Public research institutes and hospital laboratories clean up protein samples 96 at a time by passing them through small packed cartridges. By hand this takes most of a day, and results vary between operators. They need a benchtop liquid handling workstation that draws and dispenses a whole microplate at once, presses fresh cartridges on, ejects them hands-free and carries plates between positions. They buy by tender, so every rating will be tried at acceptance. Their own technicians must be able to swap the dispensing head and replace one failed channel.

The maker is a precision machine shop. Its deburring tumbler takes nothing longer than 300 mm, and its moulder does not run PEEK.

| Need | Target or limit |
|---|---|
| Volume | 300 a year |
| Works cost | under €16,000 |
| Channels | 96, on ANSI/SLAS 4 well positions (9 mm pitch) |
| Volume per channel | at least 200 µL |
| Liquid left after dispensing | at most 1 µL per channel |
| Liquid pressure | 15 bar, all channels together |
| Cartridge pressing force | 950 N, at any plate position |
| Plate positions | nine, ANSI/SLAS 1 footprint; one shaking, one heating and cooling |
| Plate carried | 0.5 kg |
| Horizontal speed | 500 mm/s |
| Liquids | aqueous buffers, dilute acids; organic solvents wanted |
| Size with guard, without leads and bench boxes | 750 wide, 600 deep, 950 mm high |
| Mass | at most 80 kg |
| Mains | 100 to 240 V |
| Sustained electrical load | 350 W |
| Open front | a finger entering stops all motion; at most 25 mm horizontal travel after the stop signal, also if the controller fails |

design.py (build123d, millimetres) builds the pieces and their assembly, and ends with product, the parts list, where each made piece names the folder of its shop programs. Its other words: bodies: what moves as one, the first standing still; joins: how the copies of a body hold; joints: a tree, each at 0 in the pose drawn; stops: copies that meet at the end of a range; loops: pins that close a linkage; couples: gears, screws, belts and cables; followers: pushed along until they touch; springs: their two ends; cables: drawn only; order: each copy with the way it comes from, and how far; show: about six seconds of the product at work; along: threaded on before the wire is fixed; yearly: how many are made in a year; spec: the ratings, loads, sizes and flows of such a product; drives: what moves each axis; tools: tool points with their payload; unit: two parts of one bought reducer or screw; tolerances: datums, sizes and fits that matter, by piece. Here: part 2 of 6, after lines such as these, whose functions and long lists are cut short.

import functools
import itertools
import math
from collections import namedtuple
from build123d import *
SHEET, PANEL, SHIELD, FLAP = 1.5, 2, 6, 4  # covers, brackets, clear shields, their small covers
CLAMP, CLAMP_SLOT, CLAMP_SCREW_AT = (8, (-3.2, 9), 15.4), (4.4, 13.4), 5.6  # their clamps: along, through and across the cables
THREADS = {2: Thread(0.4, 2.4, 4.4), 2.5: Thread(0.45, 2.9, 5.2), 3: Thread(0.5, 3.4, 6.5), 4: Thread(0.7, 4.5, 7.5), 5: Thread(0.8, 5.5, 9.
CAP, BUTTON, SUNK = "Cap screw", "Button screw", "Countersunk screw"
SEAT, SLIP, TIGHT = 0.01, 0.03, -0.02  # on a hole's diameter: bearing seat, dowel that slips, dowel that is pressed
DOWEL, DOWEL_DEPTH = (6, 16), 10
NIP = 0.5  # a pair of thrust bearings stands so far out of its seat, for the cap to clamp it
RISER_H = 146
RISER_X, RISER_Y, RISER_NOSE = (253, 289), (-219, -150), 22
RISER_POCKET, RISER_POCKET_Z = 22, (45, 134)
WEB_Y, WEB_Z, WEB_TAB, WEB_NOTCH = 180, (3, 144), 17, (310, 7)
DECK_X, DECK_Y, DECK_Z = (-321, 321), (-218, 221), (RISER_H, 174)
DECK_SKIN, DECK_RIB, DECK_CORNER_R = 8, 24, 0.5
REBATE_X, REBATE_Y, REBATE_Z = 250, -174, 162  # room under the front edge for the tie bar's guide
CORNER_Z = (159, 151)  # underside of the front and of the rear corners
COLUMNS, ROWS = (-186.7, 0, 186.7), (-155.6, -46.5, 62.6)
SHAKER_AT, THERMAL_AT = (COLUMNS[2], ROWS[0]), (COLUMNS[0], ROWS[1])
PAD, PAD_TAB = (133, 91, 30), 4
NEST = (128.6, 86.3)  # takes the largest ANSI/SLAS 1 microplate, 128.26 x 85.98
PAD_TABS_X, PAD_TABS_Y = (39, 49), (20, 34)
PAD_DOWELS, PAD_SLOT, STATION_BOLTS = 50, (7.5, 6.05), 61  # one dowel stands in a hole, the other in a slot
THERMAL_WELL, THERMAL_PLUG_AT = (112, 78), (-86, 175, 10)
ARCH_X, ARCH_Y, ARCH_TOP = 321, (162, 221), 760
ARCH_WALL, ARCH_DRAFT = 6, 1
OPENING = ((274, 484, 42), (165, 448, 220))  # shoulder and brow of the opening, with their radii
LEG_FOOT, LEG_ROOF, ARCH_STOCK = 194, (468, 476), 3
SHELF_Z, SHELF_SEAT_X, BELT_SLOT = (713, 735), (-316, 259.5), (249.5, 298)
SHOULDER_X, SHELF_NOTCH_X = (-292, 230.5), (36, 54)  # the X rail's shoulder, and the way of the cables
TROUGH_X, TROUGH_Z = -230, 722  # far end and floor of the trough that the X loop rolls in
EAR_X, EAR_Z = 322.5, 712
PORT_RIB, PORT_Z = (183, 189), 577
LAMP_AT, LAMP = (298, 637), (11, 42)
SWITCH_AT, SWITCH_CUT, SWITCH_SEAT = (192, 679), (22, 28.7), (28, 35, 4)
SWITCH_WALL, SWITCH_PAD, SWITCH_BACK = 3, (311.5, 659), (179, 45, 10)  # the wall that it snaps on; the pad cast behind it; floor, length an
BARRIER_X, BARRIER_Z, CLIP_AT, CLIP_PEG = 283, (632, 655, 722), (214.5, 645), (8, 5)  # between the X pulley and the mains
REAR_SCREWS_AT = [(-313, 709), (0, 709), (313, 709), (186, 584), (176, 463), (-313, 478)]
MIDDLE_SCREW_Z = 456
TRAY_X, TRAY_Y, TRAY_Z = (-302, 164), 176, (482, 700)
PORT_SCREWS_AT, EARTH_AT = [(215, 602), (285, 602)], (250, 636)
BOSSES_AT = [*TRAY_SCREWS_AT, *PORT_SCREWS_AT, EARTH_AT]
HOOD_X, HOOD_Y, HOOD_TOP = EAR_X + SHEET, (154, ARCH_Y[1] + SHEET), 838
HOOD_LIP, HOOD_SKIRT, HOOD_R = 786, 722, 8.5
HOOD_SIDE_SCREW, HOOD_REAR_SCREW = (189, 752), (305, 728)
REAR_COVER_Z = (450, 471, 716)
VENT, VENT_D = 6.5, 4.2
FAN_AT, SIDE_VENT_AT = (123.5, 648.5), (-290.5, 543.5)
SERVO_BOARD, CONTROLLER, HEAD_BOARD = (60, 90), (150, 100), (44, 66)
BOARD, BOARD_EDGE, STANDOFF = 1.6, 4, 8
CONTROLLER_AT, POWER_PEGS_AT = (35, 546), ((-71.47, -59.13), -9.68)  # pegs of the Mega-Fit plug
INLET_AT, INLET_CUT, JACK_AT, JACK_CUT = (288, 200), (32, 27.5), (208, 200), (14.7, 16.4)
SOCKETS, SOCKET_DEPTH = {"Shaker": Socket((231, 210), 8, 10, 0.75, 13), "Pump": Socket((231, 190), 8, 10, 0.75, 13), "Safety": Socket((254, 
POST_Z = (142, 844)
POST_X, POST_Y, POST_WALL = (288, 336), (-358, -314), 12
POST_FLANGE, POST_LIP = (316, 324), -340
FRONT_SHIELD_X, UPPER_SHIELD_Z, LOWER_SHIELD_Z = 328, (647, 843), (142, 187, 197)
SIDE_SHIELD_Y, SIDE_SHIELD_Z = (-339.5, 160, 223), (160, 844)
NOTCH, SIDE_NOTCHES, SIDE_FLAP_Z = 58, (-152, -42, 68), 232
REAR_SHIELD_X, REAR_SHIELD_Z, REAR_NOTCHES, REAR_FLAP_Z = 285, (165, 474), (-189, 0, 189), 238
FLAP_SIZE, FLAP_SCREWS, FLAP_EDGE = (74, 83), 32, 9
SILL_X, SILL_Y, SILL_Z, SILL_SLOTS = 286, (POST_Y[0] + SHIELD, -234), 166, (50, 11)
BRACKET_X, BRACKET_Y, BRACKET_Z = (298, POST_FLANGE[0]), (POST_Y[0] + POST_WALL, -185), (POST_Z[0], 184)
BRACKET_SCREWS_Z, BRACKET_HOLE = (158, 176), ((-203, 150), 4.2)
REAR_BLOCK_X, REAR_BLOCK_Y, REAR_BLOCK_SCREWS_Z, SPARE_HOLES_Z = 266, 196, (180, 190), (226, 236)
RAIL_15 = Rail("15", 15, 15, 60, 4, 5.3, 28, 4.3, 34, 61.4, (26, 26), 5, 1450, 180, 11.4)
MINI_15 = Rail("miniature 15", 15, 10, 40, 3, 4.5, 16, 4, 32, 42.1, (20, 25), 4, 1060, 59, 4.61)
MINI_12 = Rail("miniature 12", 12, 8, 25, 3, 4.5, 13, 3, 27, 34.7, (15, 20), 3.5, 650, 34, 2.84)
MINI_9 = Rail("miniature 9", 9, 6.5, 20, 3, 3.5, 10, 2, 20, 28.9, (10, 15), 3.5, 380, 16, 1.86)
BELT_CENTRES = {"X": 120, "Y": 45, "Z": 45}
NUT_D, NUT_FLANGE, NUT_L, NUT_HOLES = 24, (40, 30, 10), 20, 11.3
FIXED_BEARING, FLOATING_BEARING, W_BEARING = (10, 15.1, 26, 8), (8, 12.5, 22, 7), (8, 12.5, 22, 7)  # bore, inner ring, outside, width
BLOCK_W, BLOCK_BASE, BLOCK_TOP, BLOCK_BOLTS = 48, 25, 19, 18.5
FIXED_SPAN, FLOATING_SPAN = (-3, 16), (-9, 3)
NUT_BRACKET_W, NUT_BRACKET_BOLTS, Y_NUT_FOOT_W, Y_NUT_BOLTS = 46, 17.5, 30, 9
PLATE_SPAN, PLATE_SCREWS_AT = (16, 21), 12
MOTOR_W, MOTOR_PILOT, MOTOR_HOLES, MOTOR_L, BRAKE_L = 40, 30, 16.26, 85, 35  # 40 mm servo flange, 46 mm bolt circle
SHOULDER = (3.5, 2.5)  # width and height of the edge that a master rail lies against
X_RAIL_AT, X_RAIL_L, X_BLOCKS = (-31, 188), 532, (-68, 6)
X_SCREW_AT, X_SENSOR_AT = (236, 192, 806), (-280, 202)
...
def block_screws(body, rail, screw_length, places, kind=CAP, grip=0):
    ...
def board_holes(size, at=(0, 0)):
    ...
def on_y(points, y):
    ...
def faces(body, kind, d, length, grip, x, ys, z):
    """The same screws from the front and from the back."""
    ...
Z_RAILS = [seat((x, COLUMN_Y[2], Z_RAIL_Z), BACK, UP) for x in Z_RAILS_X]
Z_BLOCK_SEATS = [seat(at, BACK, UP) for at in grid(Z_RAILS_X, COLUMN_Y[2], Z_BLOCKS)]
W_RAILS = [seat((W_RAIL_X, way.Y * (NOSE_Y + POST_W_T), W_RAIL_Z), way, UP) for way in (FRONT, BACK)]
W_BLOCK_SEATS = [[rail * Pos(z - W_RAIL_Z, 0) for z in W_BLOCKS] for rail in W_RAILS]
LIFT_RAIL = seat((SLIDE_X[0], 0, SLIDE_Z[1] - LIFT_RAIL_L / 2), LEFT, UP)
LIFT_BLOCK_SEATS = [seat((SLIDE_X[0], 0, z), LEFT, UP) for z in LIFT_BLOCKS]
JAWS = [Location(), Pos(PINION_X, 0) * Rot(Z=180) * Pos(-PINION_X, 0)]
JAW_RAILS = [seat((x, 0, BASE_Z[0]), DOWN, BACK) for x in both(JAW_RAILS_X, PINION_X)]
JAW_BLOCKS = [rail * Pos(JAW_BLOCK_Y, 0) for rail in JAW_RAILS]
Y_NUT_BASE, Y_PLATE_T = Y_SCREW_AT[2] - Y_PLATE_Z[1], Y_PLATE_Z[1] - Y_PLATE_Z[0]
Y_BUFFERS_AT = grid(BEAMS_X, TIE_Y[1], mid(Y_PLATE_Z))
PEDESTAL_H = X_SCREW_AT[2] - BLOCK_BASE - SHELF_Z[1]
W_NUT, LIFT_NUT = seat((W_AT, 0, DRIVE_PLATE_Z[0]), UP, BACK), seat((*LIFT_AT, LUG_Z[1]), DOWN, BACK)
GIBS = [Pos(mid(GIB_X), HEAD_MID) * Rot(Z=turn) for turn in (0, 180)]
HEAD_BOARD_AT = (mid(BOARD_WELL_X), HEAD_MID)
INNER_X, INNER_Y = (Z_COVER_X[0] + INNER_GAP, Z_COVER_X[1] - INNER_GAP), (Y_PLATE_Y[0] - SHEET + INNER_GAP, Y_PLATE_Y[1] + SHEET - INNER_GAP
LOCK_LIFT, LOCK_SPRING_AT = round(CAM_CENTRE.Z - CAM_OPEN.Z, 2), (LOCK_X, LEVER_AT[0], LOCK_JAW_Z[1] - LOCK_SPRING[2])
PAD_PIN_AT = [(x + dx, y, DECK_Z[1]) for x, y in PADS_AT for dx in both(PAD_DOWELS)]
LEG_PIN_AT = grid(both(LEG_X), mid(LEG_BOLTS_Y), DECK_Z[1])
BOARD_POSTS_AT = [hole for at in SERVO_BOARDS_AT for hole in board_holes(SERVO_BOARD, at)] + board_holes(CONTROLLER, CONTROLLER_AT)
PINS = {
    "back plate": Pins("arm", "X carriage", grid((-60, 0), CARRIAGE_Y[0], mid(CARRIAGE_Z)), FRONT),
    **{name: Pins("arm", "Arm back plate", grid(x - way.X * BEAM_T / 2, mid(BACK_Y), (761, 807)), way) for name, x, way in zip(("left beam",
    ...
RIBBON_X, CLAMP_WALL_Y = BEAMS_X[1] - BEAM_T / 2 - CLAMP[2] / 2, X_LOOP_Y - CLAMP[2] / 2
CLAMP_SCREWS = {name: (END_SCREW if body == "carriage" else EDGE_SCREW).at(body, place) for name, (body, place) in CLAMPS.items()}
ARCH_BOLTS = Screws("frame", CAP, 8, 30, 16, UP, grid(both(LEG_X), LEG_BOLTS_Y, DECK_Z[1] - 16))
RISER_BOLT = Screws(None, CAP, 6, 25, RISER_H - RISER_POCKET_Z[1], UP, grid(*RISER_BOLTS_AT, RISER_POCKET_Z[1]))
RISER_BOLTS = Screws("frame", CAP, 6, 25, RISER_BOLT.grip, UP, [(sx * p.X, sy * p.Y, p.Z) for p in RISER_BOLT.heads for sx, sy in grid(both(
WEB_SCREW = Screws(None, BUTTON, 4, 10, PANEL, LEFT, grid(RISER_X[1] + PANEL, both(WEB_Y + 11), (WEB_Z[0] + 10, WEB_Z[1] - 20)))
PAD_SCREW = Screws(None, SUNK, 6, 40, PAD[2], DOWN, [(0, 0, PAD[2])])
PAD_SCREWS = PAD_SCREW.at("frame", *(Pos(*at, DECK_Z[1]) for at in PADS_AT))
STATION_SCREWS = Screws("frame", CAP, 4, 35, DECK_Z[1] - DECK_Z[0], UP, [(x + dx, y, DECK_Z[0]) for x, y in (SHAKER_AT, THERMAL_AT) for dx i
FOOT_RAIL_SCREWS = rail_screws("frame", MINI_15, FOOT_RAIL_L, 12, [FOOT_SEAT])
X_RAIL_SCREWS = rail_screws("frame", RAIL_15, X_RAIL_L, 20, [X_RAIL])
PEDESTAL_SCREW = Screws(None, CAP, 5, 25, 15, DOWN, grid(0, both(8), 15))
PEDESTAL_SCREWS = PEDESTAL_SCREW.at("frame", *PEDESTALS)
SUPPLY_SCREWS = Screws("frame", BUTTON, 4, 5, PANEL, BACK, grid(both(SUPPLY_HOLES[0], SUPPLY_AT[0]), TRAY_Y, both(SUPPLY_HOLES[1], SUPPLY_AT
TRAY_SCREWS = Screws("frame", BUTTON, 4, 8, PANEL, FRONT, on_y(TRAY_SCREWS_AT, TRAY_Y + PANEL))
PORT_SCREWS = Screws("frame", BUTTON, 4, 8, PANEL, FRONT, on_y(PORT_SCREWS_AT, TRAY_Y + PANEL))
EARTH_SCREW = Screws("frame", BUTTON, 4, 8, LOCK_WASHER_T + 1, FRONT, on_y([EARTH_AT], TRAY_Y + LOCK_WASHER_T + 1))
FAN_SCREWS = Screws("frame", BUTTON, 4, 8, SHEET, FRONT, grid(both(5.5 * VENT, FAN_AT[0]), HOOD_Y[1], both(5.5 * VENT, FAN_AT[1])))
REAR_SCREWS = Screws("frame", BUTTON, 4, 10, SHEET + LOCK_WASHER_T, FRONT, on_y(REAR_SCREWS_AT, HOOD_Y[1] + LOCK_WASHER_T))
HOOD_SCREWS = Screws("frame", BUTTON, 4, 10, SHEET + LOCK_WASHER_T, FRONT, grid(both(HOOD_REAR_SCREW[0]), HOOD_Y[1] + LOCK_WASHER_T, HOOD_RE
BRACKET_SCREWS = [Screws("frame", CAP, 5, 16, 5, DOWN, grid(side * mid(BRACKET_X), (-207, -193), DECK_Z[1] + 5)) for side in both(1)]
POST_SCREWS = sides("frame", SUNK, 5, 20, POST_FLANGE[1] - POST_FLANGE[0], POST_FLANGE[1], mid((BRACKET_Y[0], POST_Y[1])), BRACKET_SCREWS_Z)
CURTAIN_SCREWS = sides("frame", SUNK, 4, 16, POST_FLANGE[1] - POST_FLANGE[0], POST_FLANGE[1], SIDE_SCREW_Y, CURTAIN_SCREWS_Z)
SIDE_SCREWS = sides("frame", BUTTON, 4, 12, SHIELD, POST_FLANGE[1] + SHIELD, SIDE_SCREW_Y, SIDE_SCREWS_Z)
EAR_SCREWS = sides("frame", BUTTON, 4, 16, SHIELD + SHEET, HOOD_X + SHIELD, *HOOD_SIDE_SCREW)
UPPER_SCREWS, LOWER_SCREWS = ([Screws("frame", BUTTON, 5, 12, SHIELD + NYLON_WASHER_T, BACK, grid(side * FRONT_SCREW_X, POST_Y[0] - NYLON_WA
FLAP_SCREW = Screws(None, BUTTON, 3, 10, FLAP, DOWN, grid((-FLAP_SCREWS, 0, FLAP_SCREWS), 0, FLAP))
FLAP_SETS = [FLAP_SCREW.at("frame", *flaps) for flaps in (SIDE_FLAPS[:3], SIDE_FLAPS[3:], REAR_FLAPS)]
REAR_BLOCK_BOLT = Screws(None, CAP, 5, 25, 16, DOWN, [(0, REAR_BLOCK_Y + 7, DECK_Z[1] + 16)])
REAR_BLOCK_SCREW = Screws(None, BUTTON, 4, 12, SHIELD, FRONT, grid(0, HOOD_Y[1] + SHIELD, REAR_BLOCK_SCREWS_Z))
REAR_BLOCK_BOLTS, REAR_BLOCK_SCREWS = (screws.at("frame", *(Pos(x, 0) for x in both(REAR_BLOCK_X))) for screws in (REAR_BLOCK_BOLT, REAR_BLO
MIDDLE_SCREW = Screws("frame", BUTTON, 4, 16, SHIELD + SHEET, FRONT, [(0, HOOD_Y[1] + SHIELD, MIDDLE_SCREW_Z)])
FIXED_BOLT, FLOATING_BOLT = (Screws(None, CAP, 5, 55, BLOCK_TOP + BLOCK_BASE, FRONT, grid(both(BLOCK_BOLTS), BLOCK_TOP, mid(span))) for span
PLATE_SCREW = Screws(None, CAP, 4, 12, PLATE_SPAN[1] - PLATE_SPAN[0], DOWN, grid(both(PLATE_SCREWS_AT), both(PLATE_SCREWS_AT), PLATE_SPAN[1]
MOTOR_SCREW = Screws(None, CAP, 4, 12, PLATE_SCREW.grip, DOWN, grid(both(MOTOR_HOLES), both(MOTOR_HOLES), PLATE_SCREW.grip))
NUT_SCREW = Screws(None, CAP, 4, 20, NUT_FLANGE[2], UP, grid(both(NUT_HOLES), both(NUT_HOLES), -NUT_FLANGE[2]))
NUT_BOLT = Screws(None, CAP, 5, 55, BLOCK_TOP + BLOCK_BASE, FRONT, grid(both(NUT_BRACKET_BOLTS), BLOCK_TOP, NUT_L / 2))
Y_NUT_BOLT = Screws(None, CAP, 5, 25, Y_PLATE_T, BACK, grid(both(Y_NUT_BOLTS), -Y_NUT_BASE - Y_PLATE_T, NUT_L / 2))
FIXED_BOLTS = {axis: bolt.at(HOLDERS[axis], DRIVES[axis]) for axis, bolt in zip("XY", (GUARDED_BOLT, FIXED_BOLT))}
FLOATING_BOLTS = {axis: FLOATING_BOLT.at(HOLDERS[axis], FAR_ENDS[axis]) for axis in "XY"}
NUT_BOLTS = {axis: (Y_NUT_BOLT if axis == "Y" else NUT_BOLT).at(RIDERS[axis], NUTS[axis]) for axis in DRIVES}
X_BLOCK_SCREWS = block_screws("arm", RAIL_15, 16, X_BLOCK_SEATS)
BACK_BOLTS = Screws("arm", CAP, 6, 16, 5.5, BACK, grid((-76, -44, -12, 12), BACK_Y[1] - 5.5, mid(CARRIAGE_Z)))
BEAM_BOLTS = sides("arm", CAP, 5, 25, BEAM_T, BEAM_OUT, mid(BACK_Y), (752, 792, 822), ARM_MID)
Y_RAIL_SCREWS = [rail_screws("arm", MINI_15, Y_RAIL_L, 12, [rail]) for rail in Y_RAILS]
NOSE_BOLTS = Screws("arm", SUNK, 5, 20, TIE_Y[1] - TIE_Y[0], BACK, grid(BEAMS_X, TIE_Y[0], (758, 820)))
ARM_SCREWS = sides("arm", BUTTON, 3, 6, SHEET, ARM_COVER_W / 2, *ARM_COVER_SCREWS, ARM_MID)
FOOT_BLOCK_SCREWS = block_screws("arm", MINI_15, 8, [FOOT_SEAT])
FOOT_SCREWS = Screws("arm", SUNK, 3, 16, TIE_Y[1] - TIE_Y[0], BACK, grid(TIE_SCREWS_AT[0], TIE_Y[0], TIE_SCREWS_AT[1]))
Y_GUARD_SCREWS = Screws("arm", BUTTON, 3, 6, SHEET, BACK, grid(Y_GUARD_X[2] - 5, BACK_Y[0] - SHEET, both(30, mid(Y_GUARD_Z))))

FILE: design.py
Z_BLOCK_SCREWS = block_screws("carriage", MINI_12, 8, Z_BLOCK_SEATS)
Z_COVER_SCREWS = faces("carriage", SUNK, 2.5, 6, SHEET, (-72, 33), (Y_PLATE_Y[0] - SHEET, Y_PLATE_Y[1] + SHEET), mid(Y_PLATE_Z))
Z_RAIL_SCREWS = rail_screws("column", MINI_12, Z_RAIL_L, 8, Z_RAILS)
COLUMN_BOLTS = Screws("column", CAP, 5, 25, 13, UP, [(x, y, MOUNT_Z[1] - 13) for x, y in grid((-8, 8), mid(COLUMN_Y[1:])) + grid(both(mid(COLUMN_X)), (COLUMN_Y[0] + 8, COLUMN_Y[1] - 8))])
DOVETAIL_BOLTS = Screws("column", CAP, 5, 20, 9, UP, grid((-12, 12, 38), (HEAD_MID - 17, 3), MOUNT_Z[0] - 9))
INNER_SCREWS = [Screws("column", SUNK, 2.5, 6, SHEET, RIGHT, [(INNER_X[0], *INNER_SCREW_AT)]), Screws("column", SUNK, 2.5, 6, SHEET, FRONT, grid((-70, 20), INNER_Y[1], mid((INNER_COVER_Z[0], MOUNT_Z[1]))))]  # flush, as they pass inside the Z cover
PLUG_SCREWS = Screws("column", CAP, 2.5, 6, FLOAT_BUSH[1][1], RIGHT, grid(PLUG_X - FLOAT_BUSH[1][1], both(PLUG_HOLES, HEAD_MID), PLUG_Z))
LOCK_SCREW = Screws("lock link", BUTTON, 5, 16, LOCK_JAW_Z[2] + LOCK_TAKE_UP - LOCK_SPRING_AT[2], UP, [LOCK_SPRING_AT])  # it sets the springs' load

# Screws of the head
POST_SCREWS_W = faces("column", CAP, 4, 10, 3.5, both(9, W_RAIL_X), both(NOSE_Y + 3.5), (NOSE_UNDER + 5, NOSE_UNDER + 16))
W_RAIL_SCREWS = [rail_screws("column", MINI_9, W_RAIL_L, 8, [rail]) for rail in W_RAILS]
W_CAP_SCREWS = Screws("column", SUNK, 3, 10, W_CAP_T, UP, grid(both(16, W_AT), both(5), ENCODER_Z))
ENCODER_SCREWS = Screws("column", CAP, 2.5, 6, 2, UP, grid(W_AT, both(14), ENCODER_Z - 2))
RETAINER_SCREWS = Screws("column", SUNK, 3, 8, RETAINER_T, DOWN, grid((-27, 27), both(18), BLOCK_Z[1] + RETAINER_T))
END_SCREWS = [Screws("column", SUNK, 3, 10, HEAD_X[1] - END_PLATE_X[0], LEFT, grid(HEAD_X[1], ys, zs)) for ys, zs in ((both(BLOCK_Y - 3.5), (372, 396)), (both(27, HEAD_MID), mid((TOP_PLATE_Z, RECESS_Z))))]
TOP_SCREWS = Screws("column", CAP, 4, 12, 4, DOWN, grid(W_RAIL_X - 9, both(NOSE_Y + POST_W_T / 2), TOP_PLATE_Z + 4))
GIB_SCREW = Screws(None, CAP, 4, 16, 10, DOWN, grid((-22, 0, 22), mid((DOVETAIL_W, RECESS_W)) / 2, RECESS_Z + 10))
GIB_SCREWS = GIB_SCREW.at("column", *GIBS)
SOCKET_SCREWS = Screws("column", BUTTON, 3, 6, 1, LEFT, grid(RECESS_X + 1, both(PLUG_HOLES, HEAD_MID), PLUG_Z))
HEAD_BOARD_SCREWS = Screws("column", CAP, 3, 6, BOARD, DOWN, [(*at, BOARD_WELL_Z[1] + BOARD) for at in board_holes(HEAD_BOARD, HEAD_BOARD_AT)])
LID_SCREWS = Screws("column", SUNK, 3, 8, LID_T, DOWN, grid(both(13, HEAD_BOARD_AT[0]), both(BOARD_WELL_W / 2 + 5, HEAD_MID), HEAD_Z[1]))
FRONT_PANEL_SCREWS = faces("column", BUTTON, 3, 6, SHEET, PANEL_SCREWS[0], HEAD_Y, PANEL_SCREWS[1])
LEFT_PANEL_SCREWS = [Screws("column", BUTTON, 3, 6, SHEET, RIGHT, grid(HEAD_X[0], ys, z)) for ys, z in (LEFT_SCREWS, (both(GRIP_SCREWS[0], HEAD_MID), GRIP_SCREWS[1]))]
HANDLE_SCREWS = Screws("column", BUTTON, 3, 6, SHEET, LEFT, grid(HEAD_X[0] + SHEET, HEAD_MID, (GRIP_Z[0] + 7, GRIP_Z[1] - 7)))
CHEEK_Y = NOSE_Y + POST_W_T + MINI_9.top
W_BLOCK_SCREWS = [block_screws("plungers", MINI_9, 6, seats, BUTTON) for seats in W_BLOCK_SEATS]
CHEEK_SCREWS = faces("plungers", BUTTON, 3, 8, CHEEK_T, CHEEK_SCREWS_X, both(CHEEK_Y + CHEEK_T), mid(DRIVE_PLATE_Z))
SMALL_NUT_SCREW = Screws(None, CAP, 3, 12, 8, DOWN, grid(both(SMALL_NUT_HOLES[0]), both(SMALL_NUT_HOLES[1]), 8))
W_NUT_SCREWS = SMALL_NUT_SCREW.at("plungers", W_NUT)
PLUNGER_CAP_SCREWS = Screws("plungers", BUTTON, 3, 8, CAP_T, DOWN, grid((-36, 0, 36), both(18), DRIVE_PLATE_Z[1] + CAP_T))

# Screws of the gripper
FRAME_BOLTS = Screws("column", BUTTON, 5, 16, FRAME_X[1] - FRAME_X[0], LEFT, grid(FRAME_X[1], both(42), (MOUNT_Z[0] + 7, MOUNT_LUG_Z - 7)))
LIFT_BLOCK_SCREWS = block_screws("column", MINI_12, 6, LIFT_BLOCK_SEATS)
LIFT_BRACKET_SCREWS = Screws("column", SUNK, 4, 12, FRAME_BOLTS.grip, RIGHT, grid(FRAME_X[0], both(10.5, LIFT_AT[1]), mid(LIFT_BRACKET_Z)))
LIFT_MOTOR_SCREWS = Screws("column", CAP, 3, 12, 3, DOWN, grid(LIFT_AT[0], both(LIFT_MOTOR[2], LIFT_AT[1]), LIFT_BRACKET_Z[1] + 3))
GRIPPER_COVER_SCREWS = faces("column", BUTTON, 3, 6, SHEET, mid(FRAME_X), both(GRIPPER_Y), GRIPPER_SCREWS_Z)
LIFT_RAIL_SCREWS = rail_screws("gripper", MINI_12, LIFT_RAIL_L, 8, [LIFT_RAIL])
LUG_SCREWS = Screws("gripper", CAP, 3, 35, SLIDE_W, BACK, grid(SLIDE_X[0] + 3.5, -SLIDE_W / 2, both(5, mid(LUG_Z))))
LIFT_NUT_SCREWS = Screws(None, CAP, 3, 20, 16, DOWN, grid(both(SMALL_NUT_HOLES[0]), both(SMALL_NUT_HOLES[1]), 16)).at("gripper", LIFT_NUT)
BASE_SCREWS = Screws("gripper", CAP, 4, 12, 3.5, UP, grid(mid(SLIDE_X) + 1, both(mid(FORK[:2])), BASE_Z[1] - 3.5))
GEAR_MOTOR_SCREWS = Screws("gripper", CAP, 3, 8, 3, DOWN, grid(PINION_X, both(GEAR_MOTOR[2]), BASE_Z[1] + 3))
JAW_RAIL_SCREWS = [rail_screws("gripper", MINI_9, JAW_RAIL_L, 8, [rail]) for rail in JAW_RAILS]
SLEEVE_SCREWS = faces("gripper", BUTTON, 3, 6, SHEET, (70, 96), both(BASE_Y + SHEET), mid(BASE_Z))
GUARD_SCREW = Screws("gripper", BUTTON, 3, 6, SHEET, LEFT, [(BASE_X[1] + SHEET, 0, GUARD_SCREW_Z)])
GUARD_LUG_SCREWS = Screws("gripper", CAP, 3, 12, BASE_Z[1] - BASE_Z[0], DOWN, grid(mid(GUARD_LUG[0]), both(GUARD_LUG[1] - 3), BASE_Z[1]))
JAW_SCREW = block_screws(None, MINI_9, 12, JAW_BLOCKS)
FINGER_SCREW = Screws(None, BUTTON, 3, 10, FINGER_Y[1] - FINGER_Y[0], BACK, grid(both(FINGER_BOLTS, PINION_X), FINGER_Y[0], mid(JAW_Z)))
FINGERS = ("front finger", "rear finger")
JAW_SCREWS, FINGER_SCREWS = ([screws.at(body, jaw) for body, jaw in zip(FINGERS, JAWS)] for screws in (JAW_SCREW, FINGER_SCREW))


# The frame


def riser_section():
    (x0, x1), (y0, y1) = RISER_X, RISER_Y
    return ((x0, y0, 4), (x1 - 7, y0, 7), (x1 - 7, y0 + RISER_NOSE - 3, 3), (x1, y0 + RISER_NOSE - 3, 3), (x1, y1, 4), (x0 + 5, y1, 9), (x0 + 5, y0 + RISER_NOSE, 2), (x0, y0 + RISER_NOSE, 2))


def make_riser_post():
    with BuildPart() as post:
        prism("z", (0, RISER_H), outline(*riser_section()))
        cut("x", (RISER_X[0], RISER_X[0] + RISER_POCKET), rect((RISER_Y[0] + RISER_NOSE + 3, RISER_Y[1] + 10), RISER_POCKET_Z, 5.5))
        clear(RISER_BOLT)
        holes([(p.X, p.Y, 0) for p in RISER_BOLT.heads], UP, (THREADS[6].bore, RISER_POCKET_Z[0]))  # for the key
        tapped([p for p in WEB_SCREW.heads if p.Y < 0], LEFT, 4, WEB_SCREW.length - PANEL, start=PANEL)
    return post.part


def make_rear_riser_post():
    with BuildPart() as post:
        add(mirror(make_riser_post(), Plane.XZ, mode=Mode.PRIVATE))
    return post.part


def make_riser_web():
    with BuildPart() as web:
        half = ((RISER_X[1] + PANEL, -WEB_Y - WEB_TAB), (RISER_X[1] + PANEL, -WEB_Y, PANEL), (DECK_X[1], -WEB_Y, PANEL))
        prism("z", WEB_Z, strip(PANEL, *half, *((c[0], -c[1], *c[2:]) for c in reversed(half))))
        cut("y", both(WEB_Y), oblong((WEB_NOTCH[0], WEB_Z[0]), (WEB_NOTCH[1], 2 * WEB_NOTCH[1]), 1))
        clear(WEB_SCREW)
    return web.part


def make_deck():
    with BuildPart() as deck:
        prism("z", DECK_Z, rect(DECK_X, DECK_Y))
        fillet(deck.edges().group_by(Axis.Z)[-1].sort_by(Axis.Y)[0], 3)
        trim("z", DECK_Z, rect(DECK_X, DECK_Y, DECK_CORNER_R))
        cut("z", (DECK_Z[0], REBATE_Z), rect(both(REBATE_X), (DECK_Y[0] - 10, REBATE_Y), 6.5))
        for corner_z, y in zip(CORNER_Z, ((DECK_Y[0] - 10, BRACKET_Y[1] + 8), (-BRACKET_Y[1], DECK_Y[1] + 10))):
            cut("z", (DECK_Z[0], corner_z), *(rect(both(25, side * (RISER_X[1] + 25.5)), y, 6.5) for side in both(1)))
        underside = deck.faces().sort_by(Axis.Z)[0]
        corners = [corner for corner in underside.vertices() if round(corner.X, 1) in DECK_X or round(corner.Y, 1) in DECK_Y]
        fillet([edge for edge in deck.edges().filter_by(Axis.Z) if any(corner in corners for corner in edge.vertices())], DECK_CORNER_R)
        rib = DECK_RIB / 2
        cells_x = [(COLUMNS[0] + rib, -rib), (rib, COLUMNS[2] - rib)]
        cells_y = [(a + rib, b - rib) for a, b in zip(ROWS, (*ROWS[1:], DECK_Y[1] - rib))]
        sides_x = [(-RISER_X[0] + 8, COLUMNS[0] - rib), (COLUMNS[2] + rib, RISER_X[0] - 8)]
        wells = [rect(x, y, 11) for x in cells_x[1:] + sides_x[1:] for y in cells_y] + [rect(x, cells_y[2], 11) for x in (cells_x[0], sides_x[0])]
        wells += [rect((THERMAL_AT[0] + STATION_BOLTS + 8, -rib), y, 11) for y in cells_y[:2]]
        cut("z", (DECK_Z[0], DECK_Z[1] - DECK_SKIN), *wells)
        cut("z", DECK_Z, oblong(THERMAL_AT, THERMAL_WELL, 6.5))
        press_holes(PAD_PIN_AT + LEG_PIN_AT, DOWN)
        clear(ARCH_BOLTS, ARCH_BOLTS.heads[0].Z - DECK_Z[0])
        clear(STATION_SCREWS)
        for screws in (PAD_SCREWS, RISER_BOLTS, FOOT_RAIL_SCREWS, REAR_BLOCK_BOLTS):
            tap(screws)
        for screws in BRACKET_SCREWS:
            tap(screws, DECK_Z[1] - CORNER_Z[0])
    return deck.part


def make_plate_pad():
    with BuildPart() as pad:
        prism("z", (0, PAD[2] + PAD_TAB), oblong((0, 0), PAD[:2], 1.5))
        rim = (PAD[2], PAD[2] + PAD_TAB)
        cut("z", rim, oblong((0, 0), NEST))
        chamfer(pad.faces().sort_by(Axis.Z)[-1].inner_wires()[0].edges(), 1.5)  # leads the plate in
        far = PAD[0]
        gaps_x = [(-far, -PAD_TABS_X[1]), both(PAD_TABS_X[0]), (PAD_TABS_X[1], far)]
        cut("z", rim, *(rect(x, y) for x in gaps_x for y in ((-far, PAD_TABS_Y[0]), (PAD_TABS_Y[1], far))))
        cut("z", (0, PAD[2] - 6), *(oblong((0, side * 24), (PAD[0] - 12, 31), 9) for side in both(1)))
        clear(PAD_SCREW)
        slip_holes([(-PAD_DOWELS, 0, 0)], UP)
        cut("z", (0, DOWEL[1] - DOWEL_DEPTH + 1), oblong((PAD_DOWELS, 0), PAD_SLOT, PAD_SLOT[1] / 2))
    return pad.part

@functools.cache
def arch_casting():
    """The arch as it leaves the sand, open to the back, with stock on the feet, the ears, the shelf and the back."""
    (leg, shoulder, shoulder_r), (brow, low, brow_r) = OPENING
    foot, back, ear = DECK_Z[1] - ARCH_STOCK, ARCH_Y[1] + ARCH_STOCK, EAR_X + ARCH_STOCK
    wall, floor, rim = ARCH_X - ARCH_WALL, ARCH_Y[0] + ARCH_WALL, low + 8
    under, shelf, boss = SHELF_Z[0], SHELF_Z[1] + ARCH_STOCK, REAR_SCREWS_AT[0][1] - 7
    rib_x, rib_z = REAR_SCREWS_AT[3]
    face = mirrored((brow, low, brow_r), (leg, shoulder, shoulder_r), (leg, foot, 2), (ARCH_X, foot, 2), (ARCH_X, EAR_Z - 5, 4), (ear, EAR_Z, 4), (ear, ARCH_TOP, 3))
    bay = (
        (wall, LEG_FOOT, 6), (wall, SWITCH_PAD[1] - wall + SWITCH_PAD[0], 4), (*SWITCH_PAD, 4), (SWITCH_PAD[0], boss, 5), (BELT_SLOT[1], boss, 5), (BELT_SLOT[1], shelf, 3), (wall, shelf, 5), (wall, ARCH_TOP + 20, 5), (-wall, ARCH_TOP + 20, 5), (-wall, shelf, 5),
        (BELT_SLOT[0], shelf, 3), (BELT_SLOT[0], under, 3), (10, under, 5), (5, boss, 4), (-5, boss, 4), (-10, under, 5), (-wall + 9, under, 5), (-wall + 9, boss, 4), (-wall, boss, 4),
        (-wall, LEG_ROOF[1] + 10, 4), (-wall + 9, LEG_ROOF[1] + 10, 4), (-wall + 9, LEG_ROOF[1], 5), (-225, LEG_ROOF[1], 40), (-brow + 1, rim, 120),
        (-11, rim, 5), (-5, rim + 7, 4), (5, rim + 7, 4), (11, rim, 5), (130, rim, 150), (rib_x - 17, rim + 2, 5), (rib_x - 17, rim + 14, 5), (PORT_RIB[0], rim + 14, 5),
        (PORT_RIB[0], rib_z - 12, 5), (rib_x - 6.5, rib_z - 5, 4), (rib_x - 6.5, rib_z + 6.5, 6), (rib_x + 6.5, rib_z + 6.5, 6), (rib_x + 6.5, rib_z - 5, 4), (PORT_RIB[1], rib_z - 12, 5),
        (PORT_RIB[1], rim + 8.5, 5), (leg + 8, shoulder + 11, shoulder_r + 8), (leg + 8, LEG_FOOT, 6),
    )
    left_leg = ((-wall, LEG_FOOT, 6), (-leg - 8, LEG_FOOT, 6), (-leg - 8, low - 8, 30), (-leg + 8, LEG_ROOF[0], 5), (-wall, LEG_ROOF[0], 6))
    with BuildPart() as casting:
        extrude(Pos(0, ARCH_Y[0]) * (Plane.XZ * outline(*face)), back - ARCH_Y[0], BACK, taper=ARCH_DRAFT)
        for room in (bay, left_leg):
            with BuildPart(mode=Mode.SUBTRACT) as pocket:
                extrude(Pos(0, back) * (Plane.XZ * outline(*room)), back - floor, FRONT, taper=ARCH_DRAFT)
                fillet(pocket.edges().group_by(Axis.Y)[0], 2.5)
        with BuildPart(mode=Mode.PRIVATE) as pad:
            turned((0, -1), (11, -1), (11, 0), (7.4, 0, 3), (7, TRAY_Y + ARCH_STOCK - floor), (0, TRAY_Y + ARCH_STOCK - floor))
        with Locations(*(seat(at, BACK) for at in on_y(BOSSES_AT, floor))):
            add(pad.part)
    return casting.part


def make_arch():
    with BuildPart() as arch:
        add(arch_casting())
        far, floor = 2 * ARCH_X, ARCH_Y[0] + ARCH_WALL
        trim("y", ARCH_Y, rect(both(EAR_X), (DECK_Z[1], ARCH_TOP + 1)))
        cut("y", (X_RAIL_AT[1] - RAIL_15.width / 2, far), rect(SHELF_SEAT_X, (SHELF_Z[1], ARCH_TOP + 20), 6))  # seat of the rail
        for x, z in ((SHELF_SEAT_X, SHELF_Z[1] + SHOULDER[1]), ((SHELF_SEAT_X[0], SHOULDER_X[0]), SHELF_Z[1]), ((SHOULDER_X[1], SHELF_SEAT_X[1]), SHELF_Z[1])):  # its shoulder, and the pedestals' seats
            cut("y", (floor, far), rect(x, (z, ARCH_TOP + 20), 6))
        cut("y", (CLAMP_WALL_Y, far), rect(SHELF_NOTCH_X, (SHELF_Z[0] - 5, SHELF_Z[1] + 5)), rect((TROUGH_X, SHELF_NOTCH_X[1]), (TROUGH_Z, ARCH_TOP + 20), 6))
        deep, length, width = SWITCH_BACK
        cut("y", (deep, far), oblong((ARCH_X - SWITCH_SEAT[2] - SWITCH_WALL - width / 2, SWITCH_AT[1]), (width, length), width / 2))
        cut("y", (TRAY_Y, far), *(disc(at, 16) for at in BOSSES_AT))
        cut("y", (ARCH_Y[0], floor), *(oblong((x, LAMP_AT[1]), LAMP, 5.4) for x in both(LAMP_AT[0])))
        cut("x", (ARCH_X - ARCH_WALL - 2, far), oblong(SWITCH_AT, SWITCH_CUT, 1.5))
        cut("x", (ARCH_X - SWITCH_SEAT[2], far), oblong(SWITCH_AT, SWITCH_SEAT[:2], 3))
        holes(LEG_PIN_AT[:1], UP, (6 + SLIP, 8), (5.8, 8.5), point=True)
        holes(LEG_PIN_AT[1:], UP, (6.35, 8), point=True)  # room for the scatter between the legs
        tap(ARCH_BOLTS, LEG_FOOT - DECK_Z[1] + 2)
        holes([(*X_SENSOR_AT, SHELF_Z[1])], DOWN, (8, SHELF_Z[1] - SHELF_Z[0] + 2))
        for screws in (X_RAIL_SCREWS, PEDESTAL_SCREWS, TRAY_SCREWS, PORT_SCREWS, EARTH_SCREW, REAR_SCREWS, HOOD_SCREWS, MIDDLE_SCREW, CLAMP_SCREWS["shelf"]):
            tap(screws)
        for screws in EAR_SCREWS:
            tap(screws, 10)
    return arch.part


def make_top_cover():
    (front, back), bend = HOOD_Y, 2 * SHEET
    top, side, low, wide, inner = HOOD_TOP - bend - 1, HOOD_TOP - HOOD_R - 1, EAR_Z + 3, EAR_X - 0.5, HOOD_X - HOOD_R
    corner = ((inner, top), (wide, top, wide - inner))
    with BuildPart() as cover:
        prism("x", both(inner), strip(SHEET, (back, top), (back, HOOD_TOP, SHEET), (front, HOOD_TOP, SHEET), (front, top)))
        prism("y", (front + bend, back - bend), strip(SHEET, (HOOD_X, side), (HOOD_X, HOOD_TOP, HOOD_R - SHEET), (-HOOD_X, HOOD_TOP, HOOD_R - SHEET), (-HOOD_X, side)))
        prism("y", (front, front + SHEET), outline(*mirrored(*corner, (wide, ARCH_TOP, 1), (wide - 8, ARCH_TOP, 2), (wide - 8, HOOD_LIP, 3))))
        prism("y", (back - SHEET, back), outline(*mirrored(*corner, (wide, HOOD_SKIRT))))
        for x in ((-HOOD_X, -EAR_X), (EAR_X, HOOD_X)):
            prism("x", x, outline((front, side), (front, ARCH_TOP, 2), (front + 24, ARCH_TOP, 16), (back - 22, low, 24), (back, low, 2), (back, side)))
        clear(HOOD_SCREWS)
        holes([(-HOOD_X, *HOOD_SIDE_SCREW)], RIGHT, (THREADS[4].clear, 2 * HOOD_X))
    return cover.part


def make_rear_cover():
    low, left, top = REAR_COVER_Z
    wide, port = ARCH_X - 1, REAR_SCREWS_AT[3][0] - 3
    with BuildPart() as cover:
        span = (ARCH_Y[1], HOOD_Y[1])
        prism("y", span, outline((-wide, top, 2), (-wide, left, 2), (-230, left, 40), (-OPENING[1][0], low, 150), (140, low, 100), (port, low + 6, 2), (port, PORT_Z, 2), (wide, PORT_Z, 2), (wide, top, 2)))
        vents = [(FAN_AT[0] + VENT * (i - 5.5), FAN_AT[1] + VENT * (k - 5.5)) for i in range(12) for k in range(12) if not (i % 11 == 0 and k % 11 == 0)]
        vents += [(SIDE_VENT_AT[0] + VENT * (i - 2), SIDE_VENT_AT[1] + VENT * (k - 8)) for i in range(5) for k in range(17)]
        cut("y", span, *(disc(at, VENT_D) for at in vents))
        for screws in (FAN_SCREWS, REAR_SCREWS):
            clear(screws)
        cut("y", span, disc((0, MIDDLE_SCREW_Z), THREADS[4].clear))
    return cover.part


def make_board_tray():
    with BuildPart() as tray:
        span = (TRAY_Y, TRAY_Y + PANEL)
        prism("y", span, rect(TRAY_X, TRAY_Z, 6))
        cut("y", span, *(disc(at, 4.2) for at in BOARD_POSTS_AT))
        clear(SUPPLY_SCREWS)
        clear(TRAY_SCREWS)
    return tray.part


def make_port_panel():
    """Its upright leaf stands between the X pulley and the mains terminals."""
    right, back, top, (low, root, high) = ARCH_X - ARCH_WALL - 2, ARCH_Y[1] - 0.5, PORT_SCREWS_AT[0][1] + 9, BARRIER_Z
    leaf = (BARRIER_X, BARRIER_X + PANEL)
    with BuildPart() as panel:
        prism("x", (PORT_RIB[1] + 5.5, right), strip(PANEL, (TRAY_Y, top), (TRAY_Y, PORT_Z - PANEL, PANEL), (back, PORT_Z - PANEL)))
        prism("y", (TRAY_Y, TRAY_Y + PANEL), rect((leaf[1] + 2 * PANEL, right), (top, low)))
        prism("z", (low, root), strip(PANEL, (BARRIER_X, back), (BARRIER_X, TRAY_Y, PANEL), (right, TRAY_Y)))
        prism("x", leaf, outline((TRAY_Y + 3 * PANEL, root), (back, root), (back, high, 3), (TRAY_Y + 3 * PANEL, high, 3)))
        cut("x", leaf, oblong(CLIP_AT, CLIP_PEG[::-1], 1))
        cut("z", (PORT_Z - PANEL, PORT_Z), oblong(INLET_AT, INLET_CUT, 1), oblong(JACK_AT, JACK_CUT), *(disc(socket.at, socket.thread + 0.2) for socket in SOCKETS.values()))
        clear(PORT_SCREWS)
    return panel.part


def bare_board(size, pegs=()):
    with BuildPart() as board:
        prism("z", (0, BOARD), oblong((0, 0), size, 2))
        cut("z", (0, BOARD), *(disc(at, 3.2) for at in board_holes(size)), *(disc(at, 3) for at in pegs))
    return board.part


def make_servo_board():
    return bare_board(SERVO_BOARD)


def make_controller_board():
    return bare_board(CONTROLLER, grid(*POWER_PEGS_AT))


def make_head_board():
    with BuildPart() as board:
        add(bare_board(HEAD_BOARD))
        cut("z", (0, BOARD), rect((-HEAD_BOARD[0], LEAD_SLOT_X[1] - HEAD_BOARD_AT[0]), both(LEAD_SLOT_W / 2), 2))
    return board.part


# The guard


def post_section():
    (x0, x1), (y0, y1) = POST_X, POST_Y
    inner, outer = POST_FLANGE
    return ((x0, y0, 1), (x1, y0, 3), (x1, POST_LIP, 1), (outer, POST_LIP, 0.4), (outer, y1, 1), (inner, y1, 1), (inner, y0 + POST_WALL, 0.4), (x0, y0 + POST_WALL, 1))


def make_guard_post():
    with BuildPart() as post:
        prism("z", POST_Z, outline(*post_section()))
        recess = (POST_X[0] - 10, FRONT_SHIELD_X + 0.5)
        cut("y", (POST_Y[0], POST_Y[0] + SHIELD), rect(recess, (UPPER_SHIELD_Z[0] - 0.5, POST_Z[1] + 10), 3.5), rect(recess, (POST_Z[0] - 10, LOWER_SHIELD_Z[2] + 0.5), 3.5))
        for screws in (UPPER_SCREWS, LOWER_SCREWS):
            tap(screws[1], POST_WALL - SHIELD)
        tap(SIDE_SCREWS[1], POST_FLANGE[1] - POST_FLANGE[0])
        clear(POST_SCREWS[1])
        clear(CURTAIN_SCREWS[1])
    return post.part


def make_left_guard_post():
    with BuildPart() as post:
        add(mirror(make_guard_post(), Plane.YZ, mode=Mode.PRIVATE))
    return post.part


def make_guard_bracket():
    (y0, y1), (z0, z1) = BRACKET_Y, BRACKET_Z
    with BuildPart() as bracket:
        jaw = CORNER_Z[0] - 0.3
        prism("x", BRACKET_X, outline((y0, z0), (y1, z0, 2), (y1, jaw), (DECK_Y[0] - 1, jaw, 2), (DECK_Y[0] - 1, DECK_Z[1], 2), (y1, DECK_Z[1]), (y1, z1, 2), (y0, z1)))
        chamfer(bracket.edges().filter_by(Axis.Z).group_by(Axis.Y)[0].sort_by(Axis.X)[-1], 1)  # clears the post's corner
        prism("x", (SILL_X - 6, BRACKET_X[0] + 1), rect((y0 + 1, DECK_Y[0] - 2), (SILL_Z - 6.2, SILL_Z - 0.2)))  # ledge under the sill's end
        cut("x", BRACKET_X, disc(*BRACKET_HOLE))
        clear(BRACKET_SCREWS[1], 5)
        tap(POST_SCREWS[1])
    return bracket.part


def make_left_guard_bracket():
    with BuildPart() as bracket:
        add(mirror(make_guard_bracket(), Plane.YZ, mode=Mode.PRIVATE))
    return bracket.part


def shield_holes(sets):
    """Wide, so that the acrylic can grow."""
    for screws in sets:
        holes(screws.heads, screws.way, (THREADS[screws.d + 1].clear, screws.grip))


def make_upper_shield():
    with BuildPart() as shield:
        prism("y", (POST_Y[0], POST_Y[0] + SHIELD), rect(both(FRONT_SHIELD_X), UPPER_SHIELD_Z, 4))
        shield_holes(UPPER_SCREWS)
    return shield.part


def make_lower_shield():
    low, top, end = LOWER_SHIELD_Z
    with BuildPart() as shield:
        prism("y", (POST_Y[0], POST_Y[0] + SHIELD), outline(*mirrored((FRONT_SHIELD_X, low, 4), (FRONT_SHIELD_X, end, 4), (POST_X[0], end, 4), (POST_X[0], top, 4))))
        shield_holes(LOWER_SCREWS)
    return shield.part


def make_sill():
    count, pitch = SILL_SLOTS
    with BuildPart() as sill:
        span = (SILL_Z, SILL_Z + SHIELD)
        prism("z", span, rect(both(SILL_X), SILL_Y))
        cut("z", span, *(oblong((pitch * (k - (count - 1) / 2), mid(SILL_Y)), (5, 13), 2.4) for k in range(count)))
    return sill.part


def notches(places, low, screws_z):
    return [rect(both(NOTCH / 2, u), (low - 10, screws_z - 10), 4) for u in places]


def make_side_shield():
    (front, back, ear), (low, top) = SIDE_SHIELD_Y, SIDE_SHIELD_Z
    with BuildPart() as shield:
        span = (POST_FLANGE[1], POST_FLANGE[1] + SHIELD)
        prism("x", span, outline((front, low, 2), (back, low, 4), (back, EAR_Z, 10), (ear, EAR_Z, 6), (ear, top, 6), (front, top, 2)))
        cut("x", span, *notches(SIDE_NOTCHES, low, SIDE_FLAP_Z))
        shield_holes([SIDE_SCREWS[1], EAR_SCREWS[1]])
        tap(FLAP_SETS[1], SHIELD)
    return shield.part


def make_rear_shield():
    with BuildPart() as shield:
        span = (HOOD_Y[1], HOOD_Y[1] + SHIELD)
        prism("y", span, rect(both(REAR_SHIELD_X), REAR_SHIELD_Z, 6))
        cut("y", span, *notches(REAR_NOTCHES, REAR_SHIELD_Z[0], REAR_FLAP_Z), disc(REAR_SCREWS_AT[4], 10), *(disc(at, THREADS[5].clear) for at in grid(both(REAR_BLOCK_X), SPARE_HOLES_Z)))
        shield_holes([REAR_BLOCK_SCREWS, MIDDLE_SCREW])
        tap(FLAP_SETS[2], SHIELD)
    return shield.part


def make_notch_cover():
    with BuildPart() as cover:
        prism("z", (0, FLAP), rect(both(FLAP_SIZE[0] / 2), (FLAP_EDGE - FLAP_SIZE[1], FLAP_EDGE), 3))
        clear(FLAP_SCREW)
    return cover.part


def make_shield_block():
    with BuildPart() as block:
        prism("z", (DECK_Z[1], REAR_BLOCK_SCREWS_Z[1] + 6), rect(both(6.5), (REAR_BLOCK_Y, HOOD_Y[1]), 1))
        clear(REAR_BLOCK_BOLT, 6)
        tap(REAR_BLOCK_SCREW)
    return block.part


# The screw drives of X, Y and Z


def block_face(width, base):
    return outline((-width / 2, -base), (width / 2, -base), (width / 2, BLOCK_TOP, 1), (-width / 2, BLOCK_TOP, 1))


def make_fixed_block():
    low, top = FIXED_SPAN[0], FIXED_SPAN[1] - NIP
    with BuildPart() as block:
        prism("z", (low, top), block_face(BLOCK_W, BLOCK_BASE))
        bearing_seat((0, 0, top), DOWN, FIXED_BEARING[2], top, (FIXED_BEARING[2] - 4.5, top - low))
        clear(FIXED_BOLT)
        tap(PLATE_SCREW)
    return block.part


def make_floating_block():
    with BuildPart() as block:
        prism("z", FLOATING_SPAN, block_face(BLOCK_W, BLOCK_BASE))
        bearing_seat((0, 0, FLOATING_SPAN[0]), UP, FLOATING_BEARING[2], FLOATING_SPAN[1] - FLOATING_SPAN[0])
        clear(FLOATING_BOLT)
    return block.part


def nut_bracket(face):
    with BuildPart() as bracket:
        prism("z", (0, NUT_L), face)
        holes([(0, 0, 0)], UP, (NUT_D + 1.5, 0.5, NUT_D + 0.5), (NUT_D + 0.5, NUT_L))  # the nut is set in line with its screw
        tap(NUT_SCREW)
    return bracket.part


def make_nut_bracket():
    with BuildPart() as bracket:
        add(nut_bracket(block_face(NUT_BRACKET_W, BLOCK_BASE)))
        clear(NUT_BOLT)
    return bracket.part


def make_y_nut_bracket():
    """Its narrow foot stands beside a rail's block."""
    foot, half = Y_NUT_FOOT_W / 2, NUT_BRACKET_W / 2
    with BuildPart() as bracket:
        add(nut_bracket(outline(*mirrored((foot, -Y_NUT_BASE), (foot, -BLOCK_BASE, 3.2), (half, -BLOCK_BASE, 1), (half, BLOCK_TOP, 1)))))
        tap(Y_NUT_BOLT)
    return bracket.part


def motor_plate(centres):
    with BuildPart() as plate:
        prism("z", PLATE_SPAN, rect((-BLOCK_TOP, centres + MOTOR_W / 2 + 2), both(MOTOR_W / 2 + 1), 3))
        cut("z", PLATE_SPAN, disc((0, 0), FIXED_BEARING[2] - 4.5), oblong((centres, 0), (MOTOR_PILOT + 2.2, MOTOR_PILOT + 0.2), MOTOR_PILOT / 2))
        cut("z", PLATE_SPAN, *(oblong((centres + p.X, p.Y), (THREADS[4].clear + 2, THREADS[4].clear), 2.2) for p in MOTOR_SCREW.heads))  # slots to tighten the belt
        clear(PLATE_SCREW)
    return plate.part


def make_motor_plate():
    return motor_plate(BELT_CENTRES["Y"])


def make_x_motor_plate():
    return motor_plate(BELT_CENTRES["X"])


def make_pedestal():
    with BuildPart() as pedestal:
        prism("z", (0, PEDESTAL_H), oblong((0, 0), (PEDESTAL_T, BLOCK_W)))
        clear(PEDESTAL_SCREW, PEDESTAL_H - PEDESTAL_SCREW.grip)
        tapped(grid(0, both(BLOCK_BOLTS), PEDESTAL_H), DOWN, 5, FIXED_BOLT.length - FIXED_BOLT.grip)
    return pedestal.part


def make_x_belt_guard():
    (front, back), top = X_GUARD_Y, X_SCREW_AT[2] + BLOCK_TOP + SHEET
    with BuildPart() as guard:
        prism("x", X_GUARD_X, strip(SHEET, (back, top), (front, top, SHEET), (front, ARCH_TOP + 1)))
        clear(FIXED_BOLTS["X"])
    return guard.part


def make_y_belt_guard():
    (left, wall, right), (low, top), back, bend = Y_GUARD_X, Y_GUARD_Z, BACK_Y[0], 2 * SHEET
    with BuildPart() as guard:
        prism("z", (low + bend + 1, top), strip(SHEET, (right, back), (wall, back, SHEET), (wall, Y_GUARD_Y)))
        prism("y", (Y_GUARD_Y, back - bend - 1), strip(SHEET, (left, low), (wall + SHEET, low, SHEET), (wall + SHEET, low + bend + 2)))
        clear(Y_GUARD_SCREWS)
    return guard.part


# The arm


def make_x_carriage():
    with BuildPart() as carriage:
        prism("z", CARRIAGE_Z, rect(CARRIAGE_X, CARRIAGE_Y, 2))
        cut("z", CARRIAGE_Z, rect((X_LOOP_X[1] - CLAMP[1][1] - 3, CARRIAGE_X[1] + 10), (CLAMP_WALL_Y, CARRIAGE_Y[1] + 10), 3.2))  # for the cables' clamp
        cut("z", (ARM_CABLE_AT[1] - CABLE_LIE, CARRIAGE_Z[1]), rect((CABLE_WAY_X, CARRIAGE_X[1] + 10), (CARRIAGE_Y[0] - 10, CABLE_DIP_Y[1]), 3.2))  # for their dip
        for x, way, depth in zip(CARRIAGE_X, (RIGHT, LEFT), BUFFER_DEPTHS):
            holes([(x, BUFFER_Y, mid(CARRIAGE_Z))], way, (BUFFER_SEAT, depth))
        press_holes(PINS["back plate"].at, BACK)
        clear(X_BLOCK_SCREWS, 6)
        for screws in (BACK_BOLTS, NUT_BOLTS["X"], CLAMP_SCREWS["X carriage"]):
            tap(screws)
    return carriage.part


def make_arm_back():
    with BuildPart() as plate:
        prism("y", BACK_Y, rect((BEAMS_X[0] + BEAM_T / 2, BEAMS_X[1] - BEAM_T / 2), BACK_Z))
        cut("y", BACK_Y, rect((CABLE_WAY_X, BEAMS_X[1] + 10), both(3.5, ARM_CABLE_AT[1]), 3.2))  # for the cables
        slip_holes(PINS["back plate"].at, FRONT, BACK_Y[1] - BACK_Y[0])
        for pins in (PINS["left beam"], PINS["right beam"]):
            press_holes(pins.at, -pins.way)
        clear(BACK_BOLTS, BACK_Y[1] - BACK_Y[0] - BACK_BOLTS.grip)
        for screws in (*BEAM_BOLTS, Y_GUARD_SCREWS):
            tap(screws)
    return plate.part


def beam(side):
    x = both(BEAM_T / 2, BEAMS_X[side])
    with BuildPart() as bar:
        prism("x", x, rect(BEAM_Y, BEAM_Z))
        cut("x", x, *(oblong((y, mid(BEAM_Z) + 4), (62, 48), 11) for y in BEAM_WINDOWS))
        clear(BEAM_BOLTS[side])
        pins = PINS["right beam" if side else "left beam"]
        slip_holes(pins.at, pins.way, BEAM_T)
        tap(Y_RAIL_SCREWS[side])
        tapped([p for p in NOSE_BOLTS.heads if p.X == BEAMS_X[side]], BACK, 5, NOSE_BOLTS.length - NOSE_BOLTS.grip, start=NOSE_BOLTS.grip)
        tapped(grid(x[side], *ARM_COVER_SCREWS), ARM_SCREWS[side].way, 3, 6)
        if side:
            holes([(x[1], *Y_SENSOR_AT)], LEFT, (8, BEAM_T))
            tap(CLAMP_SCREWS["beam's root"], BEAM_T)
            tap(CLAMP_SCREWS["beam"], BEAM_T)
        else:
            edge = BEAMS_X[0] - MINI_15.width / 2
            prism("y", BEAM_Y, rect((edge - SHOULDER[0], edge), (BEAM_Z[0] - SHOULDER[1], BEAM_Z[0] + 5)))  # the master rail's shoulder
            tap(FIXED_BOLTS["Y"], BEAM_T)
            tap(FLOATING_BOLTS["Y"], BEAM_T)
    return bar.part


def make_left_beam():
    return beam(0)


def make_right_beam():
    return beam(1)


def make_arm_cover():
    (left, right), (low, top) = both(ARM_COVER_W / 2, ARM_MID), ARM_COVER_Z
    with BuildPart() as cover:
        radius, tail = ARM_COVER_R - SHEET, ARCH_Y[0] - 2
        prism("y", (BEAM_Y[0] + 0.3, tail), strip(SHEET, (right, low), (right, top, radius), (left, top, radius), (left, low)))
        cut("x", (left, right), rect((BEAM_Y[1], tail + 10), (ARCH_TOP - 2, top + 10), 3))
        for screws in ARM_SCREWS:
            clear(screws)
    return cover.part


def nose_outline(inset, *stem):
    """The end of the arm, over a stem that is centred on the probes."""
    (left, right), (low, top), radius = both(NOSE_W / 2 - inset, ARM_MID), (NOSE_Z[0] + inset, NOSE_Z[1] - inset), ARM_COVER_R - inset
    corners = mirrored(*stem)
    return outline(*corners[: len(stem)], (right, low, radius), (right, top, radius), (left, top, radius), (left, low, radius), *corners[len(stem) :])


def tie_bar_blank():
    stem, foot = TIE_W / 2, TIE_FOOT_W / 2
    with BuildPart() as blank:
        prism("y", TIE_Y, nose_outline(0, (foot, TIE_END_Z, 1), (foot, REBATE_Z, 10), (stem, DECK_Z[1] + 4, 20), (stem, NOSE_Z[0], 36)))
    return blank.part

def make_tie_bar():
    with BuildPart() as bar:
        add(tie_bar_blank())
        holes(Y_BUFFERS_AT, FRONT, Y_BUFFER_SEAT)  # wider than the buffers, which bulge
        clear(NOSE_BOLTS)
        clear(FOOT_SCREWS)
    return bar.part


def make_nose_plate():
    with BuildPart() as plate:
        prism("y", (TIE_Y[0] - SHEET, TIE_Y[0]), nose_outline(NOSE_RIM, (0, NOSE_TIP, 4), (14, NOSE_Z[0] + NOSE_RIM, 40)))
    return plate.part


def make_tie_foot():
    (low, top, high), x = FOOT_Z, both(TIE_FOOT_W / 2)
    with BuildPart() as foot:
        prism("z", (low, high), rect(x, (TIE_Y[1], FOOT_RAIL_Y + MINI_15.block_w / 2 + 1), 1))
        cut("z", (top, high), rect(x, (TIE_Y[1] + FOOT_UPSTAND, REBATE_Y)))
        clear(FOOT_BLOCK_SCREWS, RISER_H - low - FOOT_BLOCK_SCREWS.grip)
        tap(FOOT_SCREWS, FOOT_UPSTAND)
    return foot.part


def make_foot_shim():
    """Thinned at assembly until X runs freely."""
    with BuildPart() as shim:
        prism("z", (FOOT_Z[1], RISER_H), oblong((0, FOOT_RAIL_Y), (MINI_15.block_l, MINI_15.block_w), 1))
        clear(FOOT_BLOCK_SCREWS)
    return shim.part
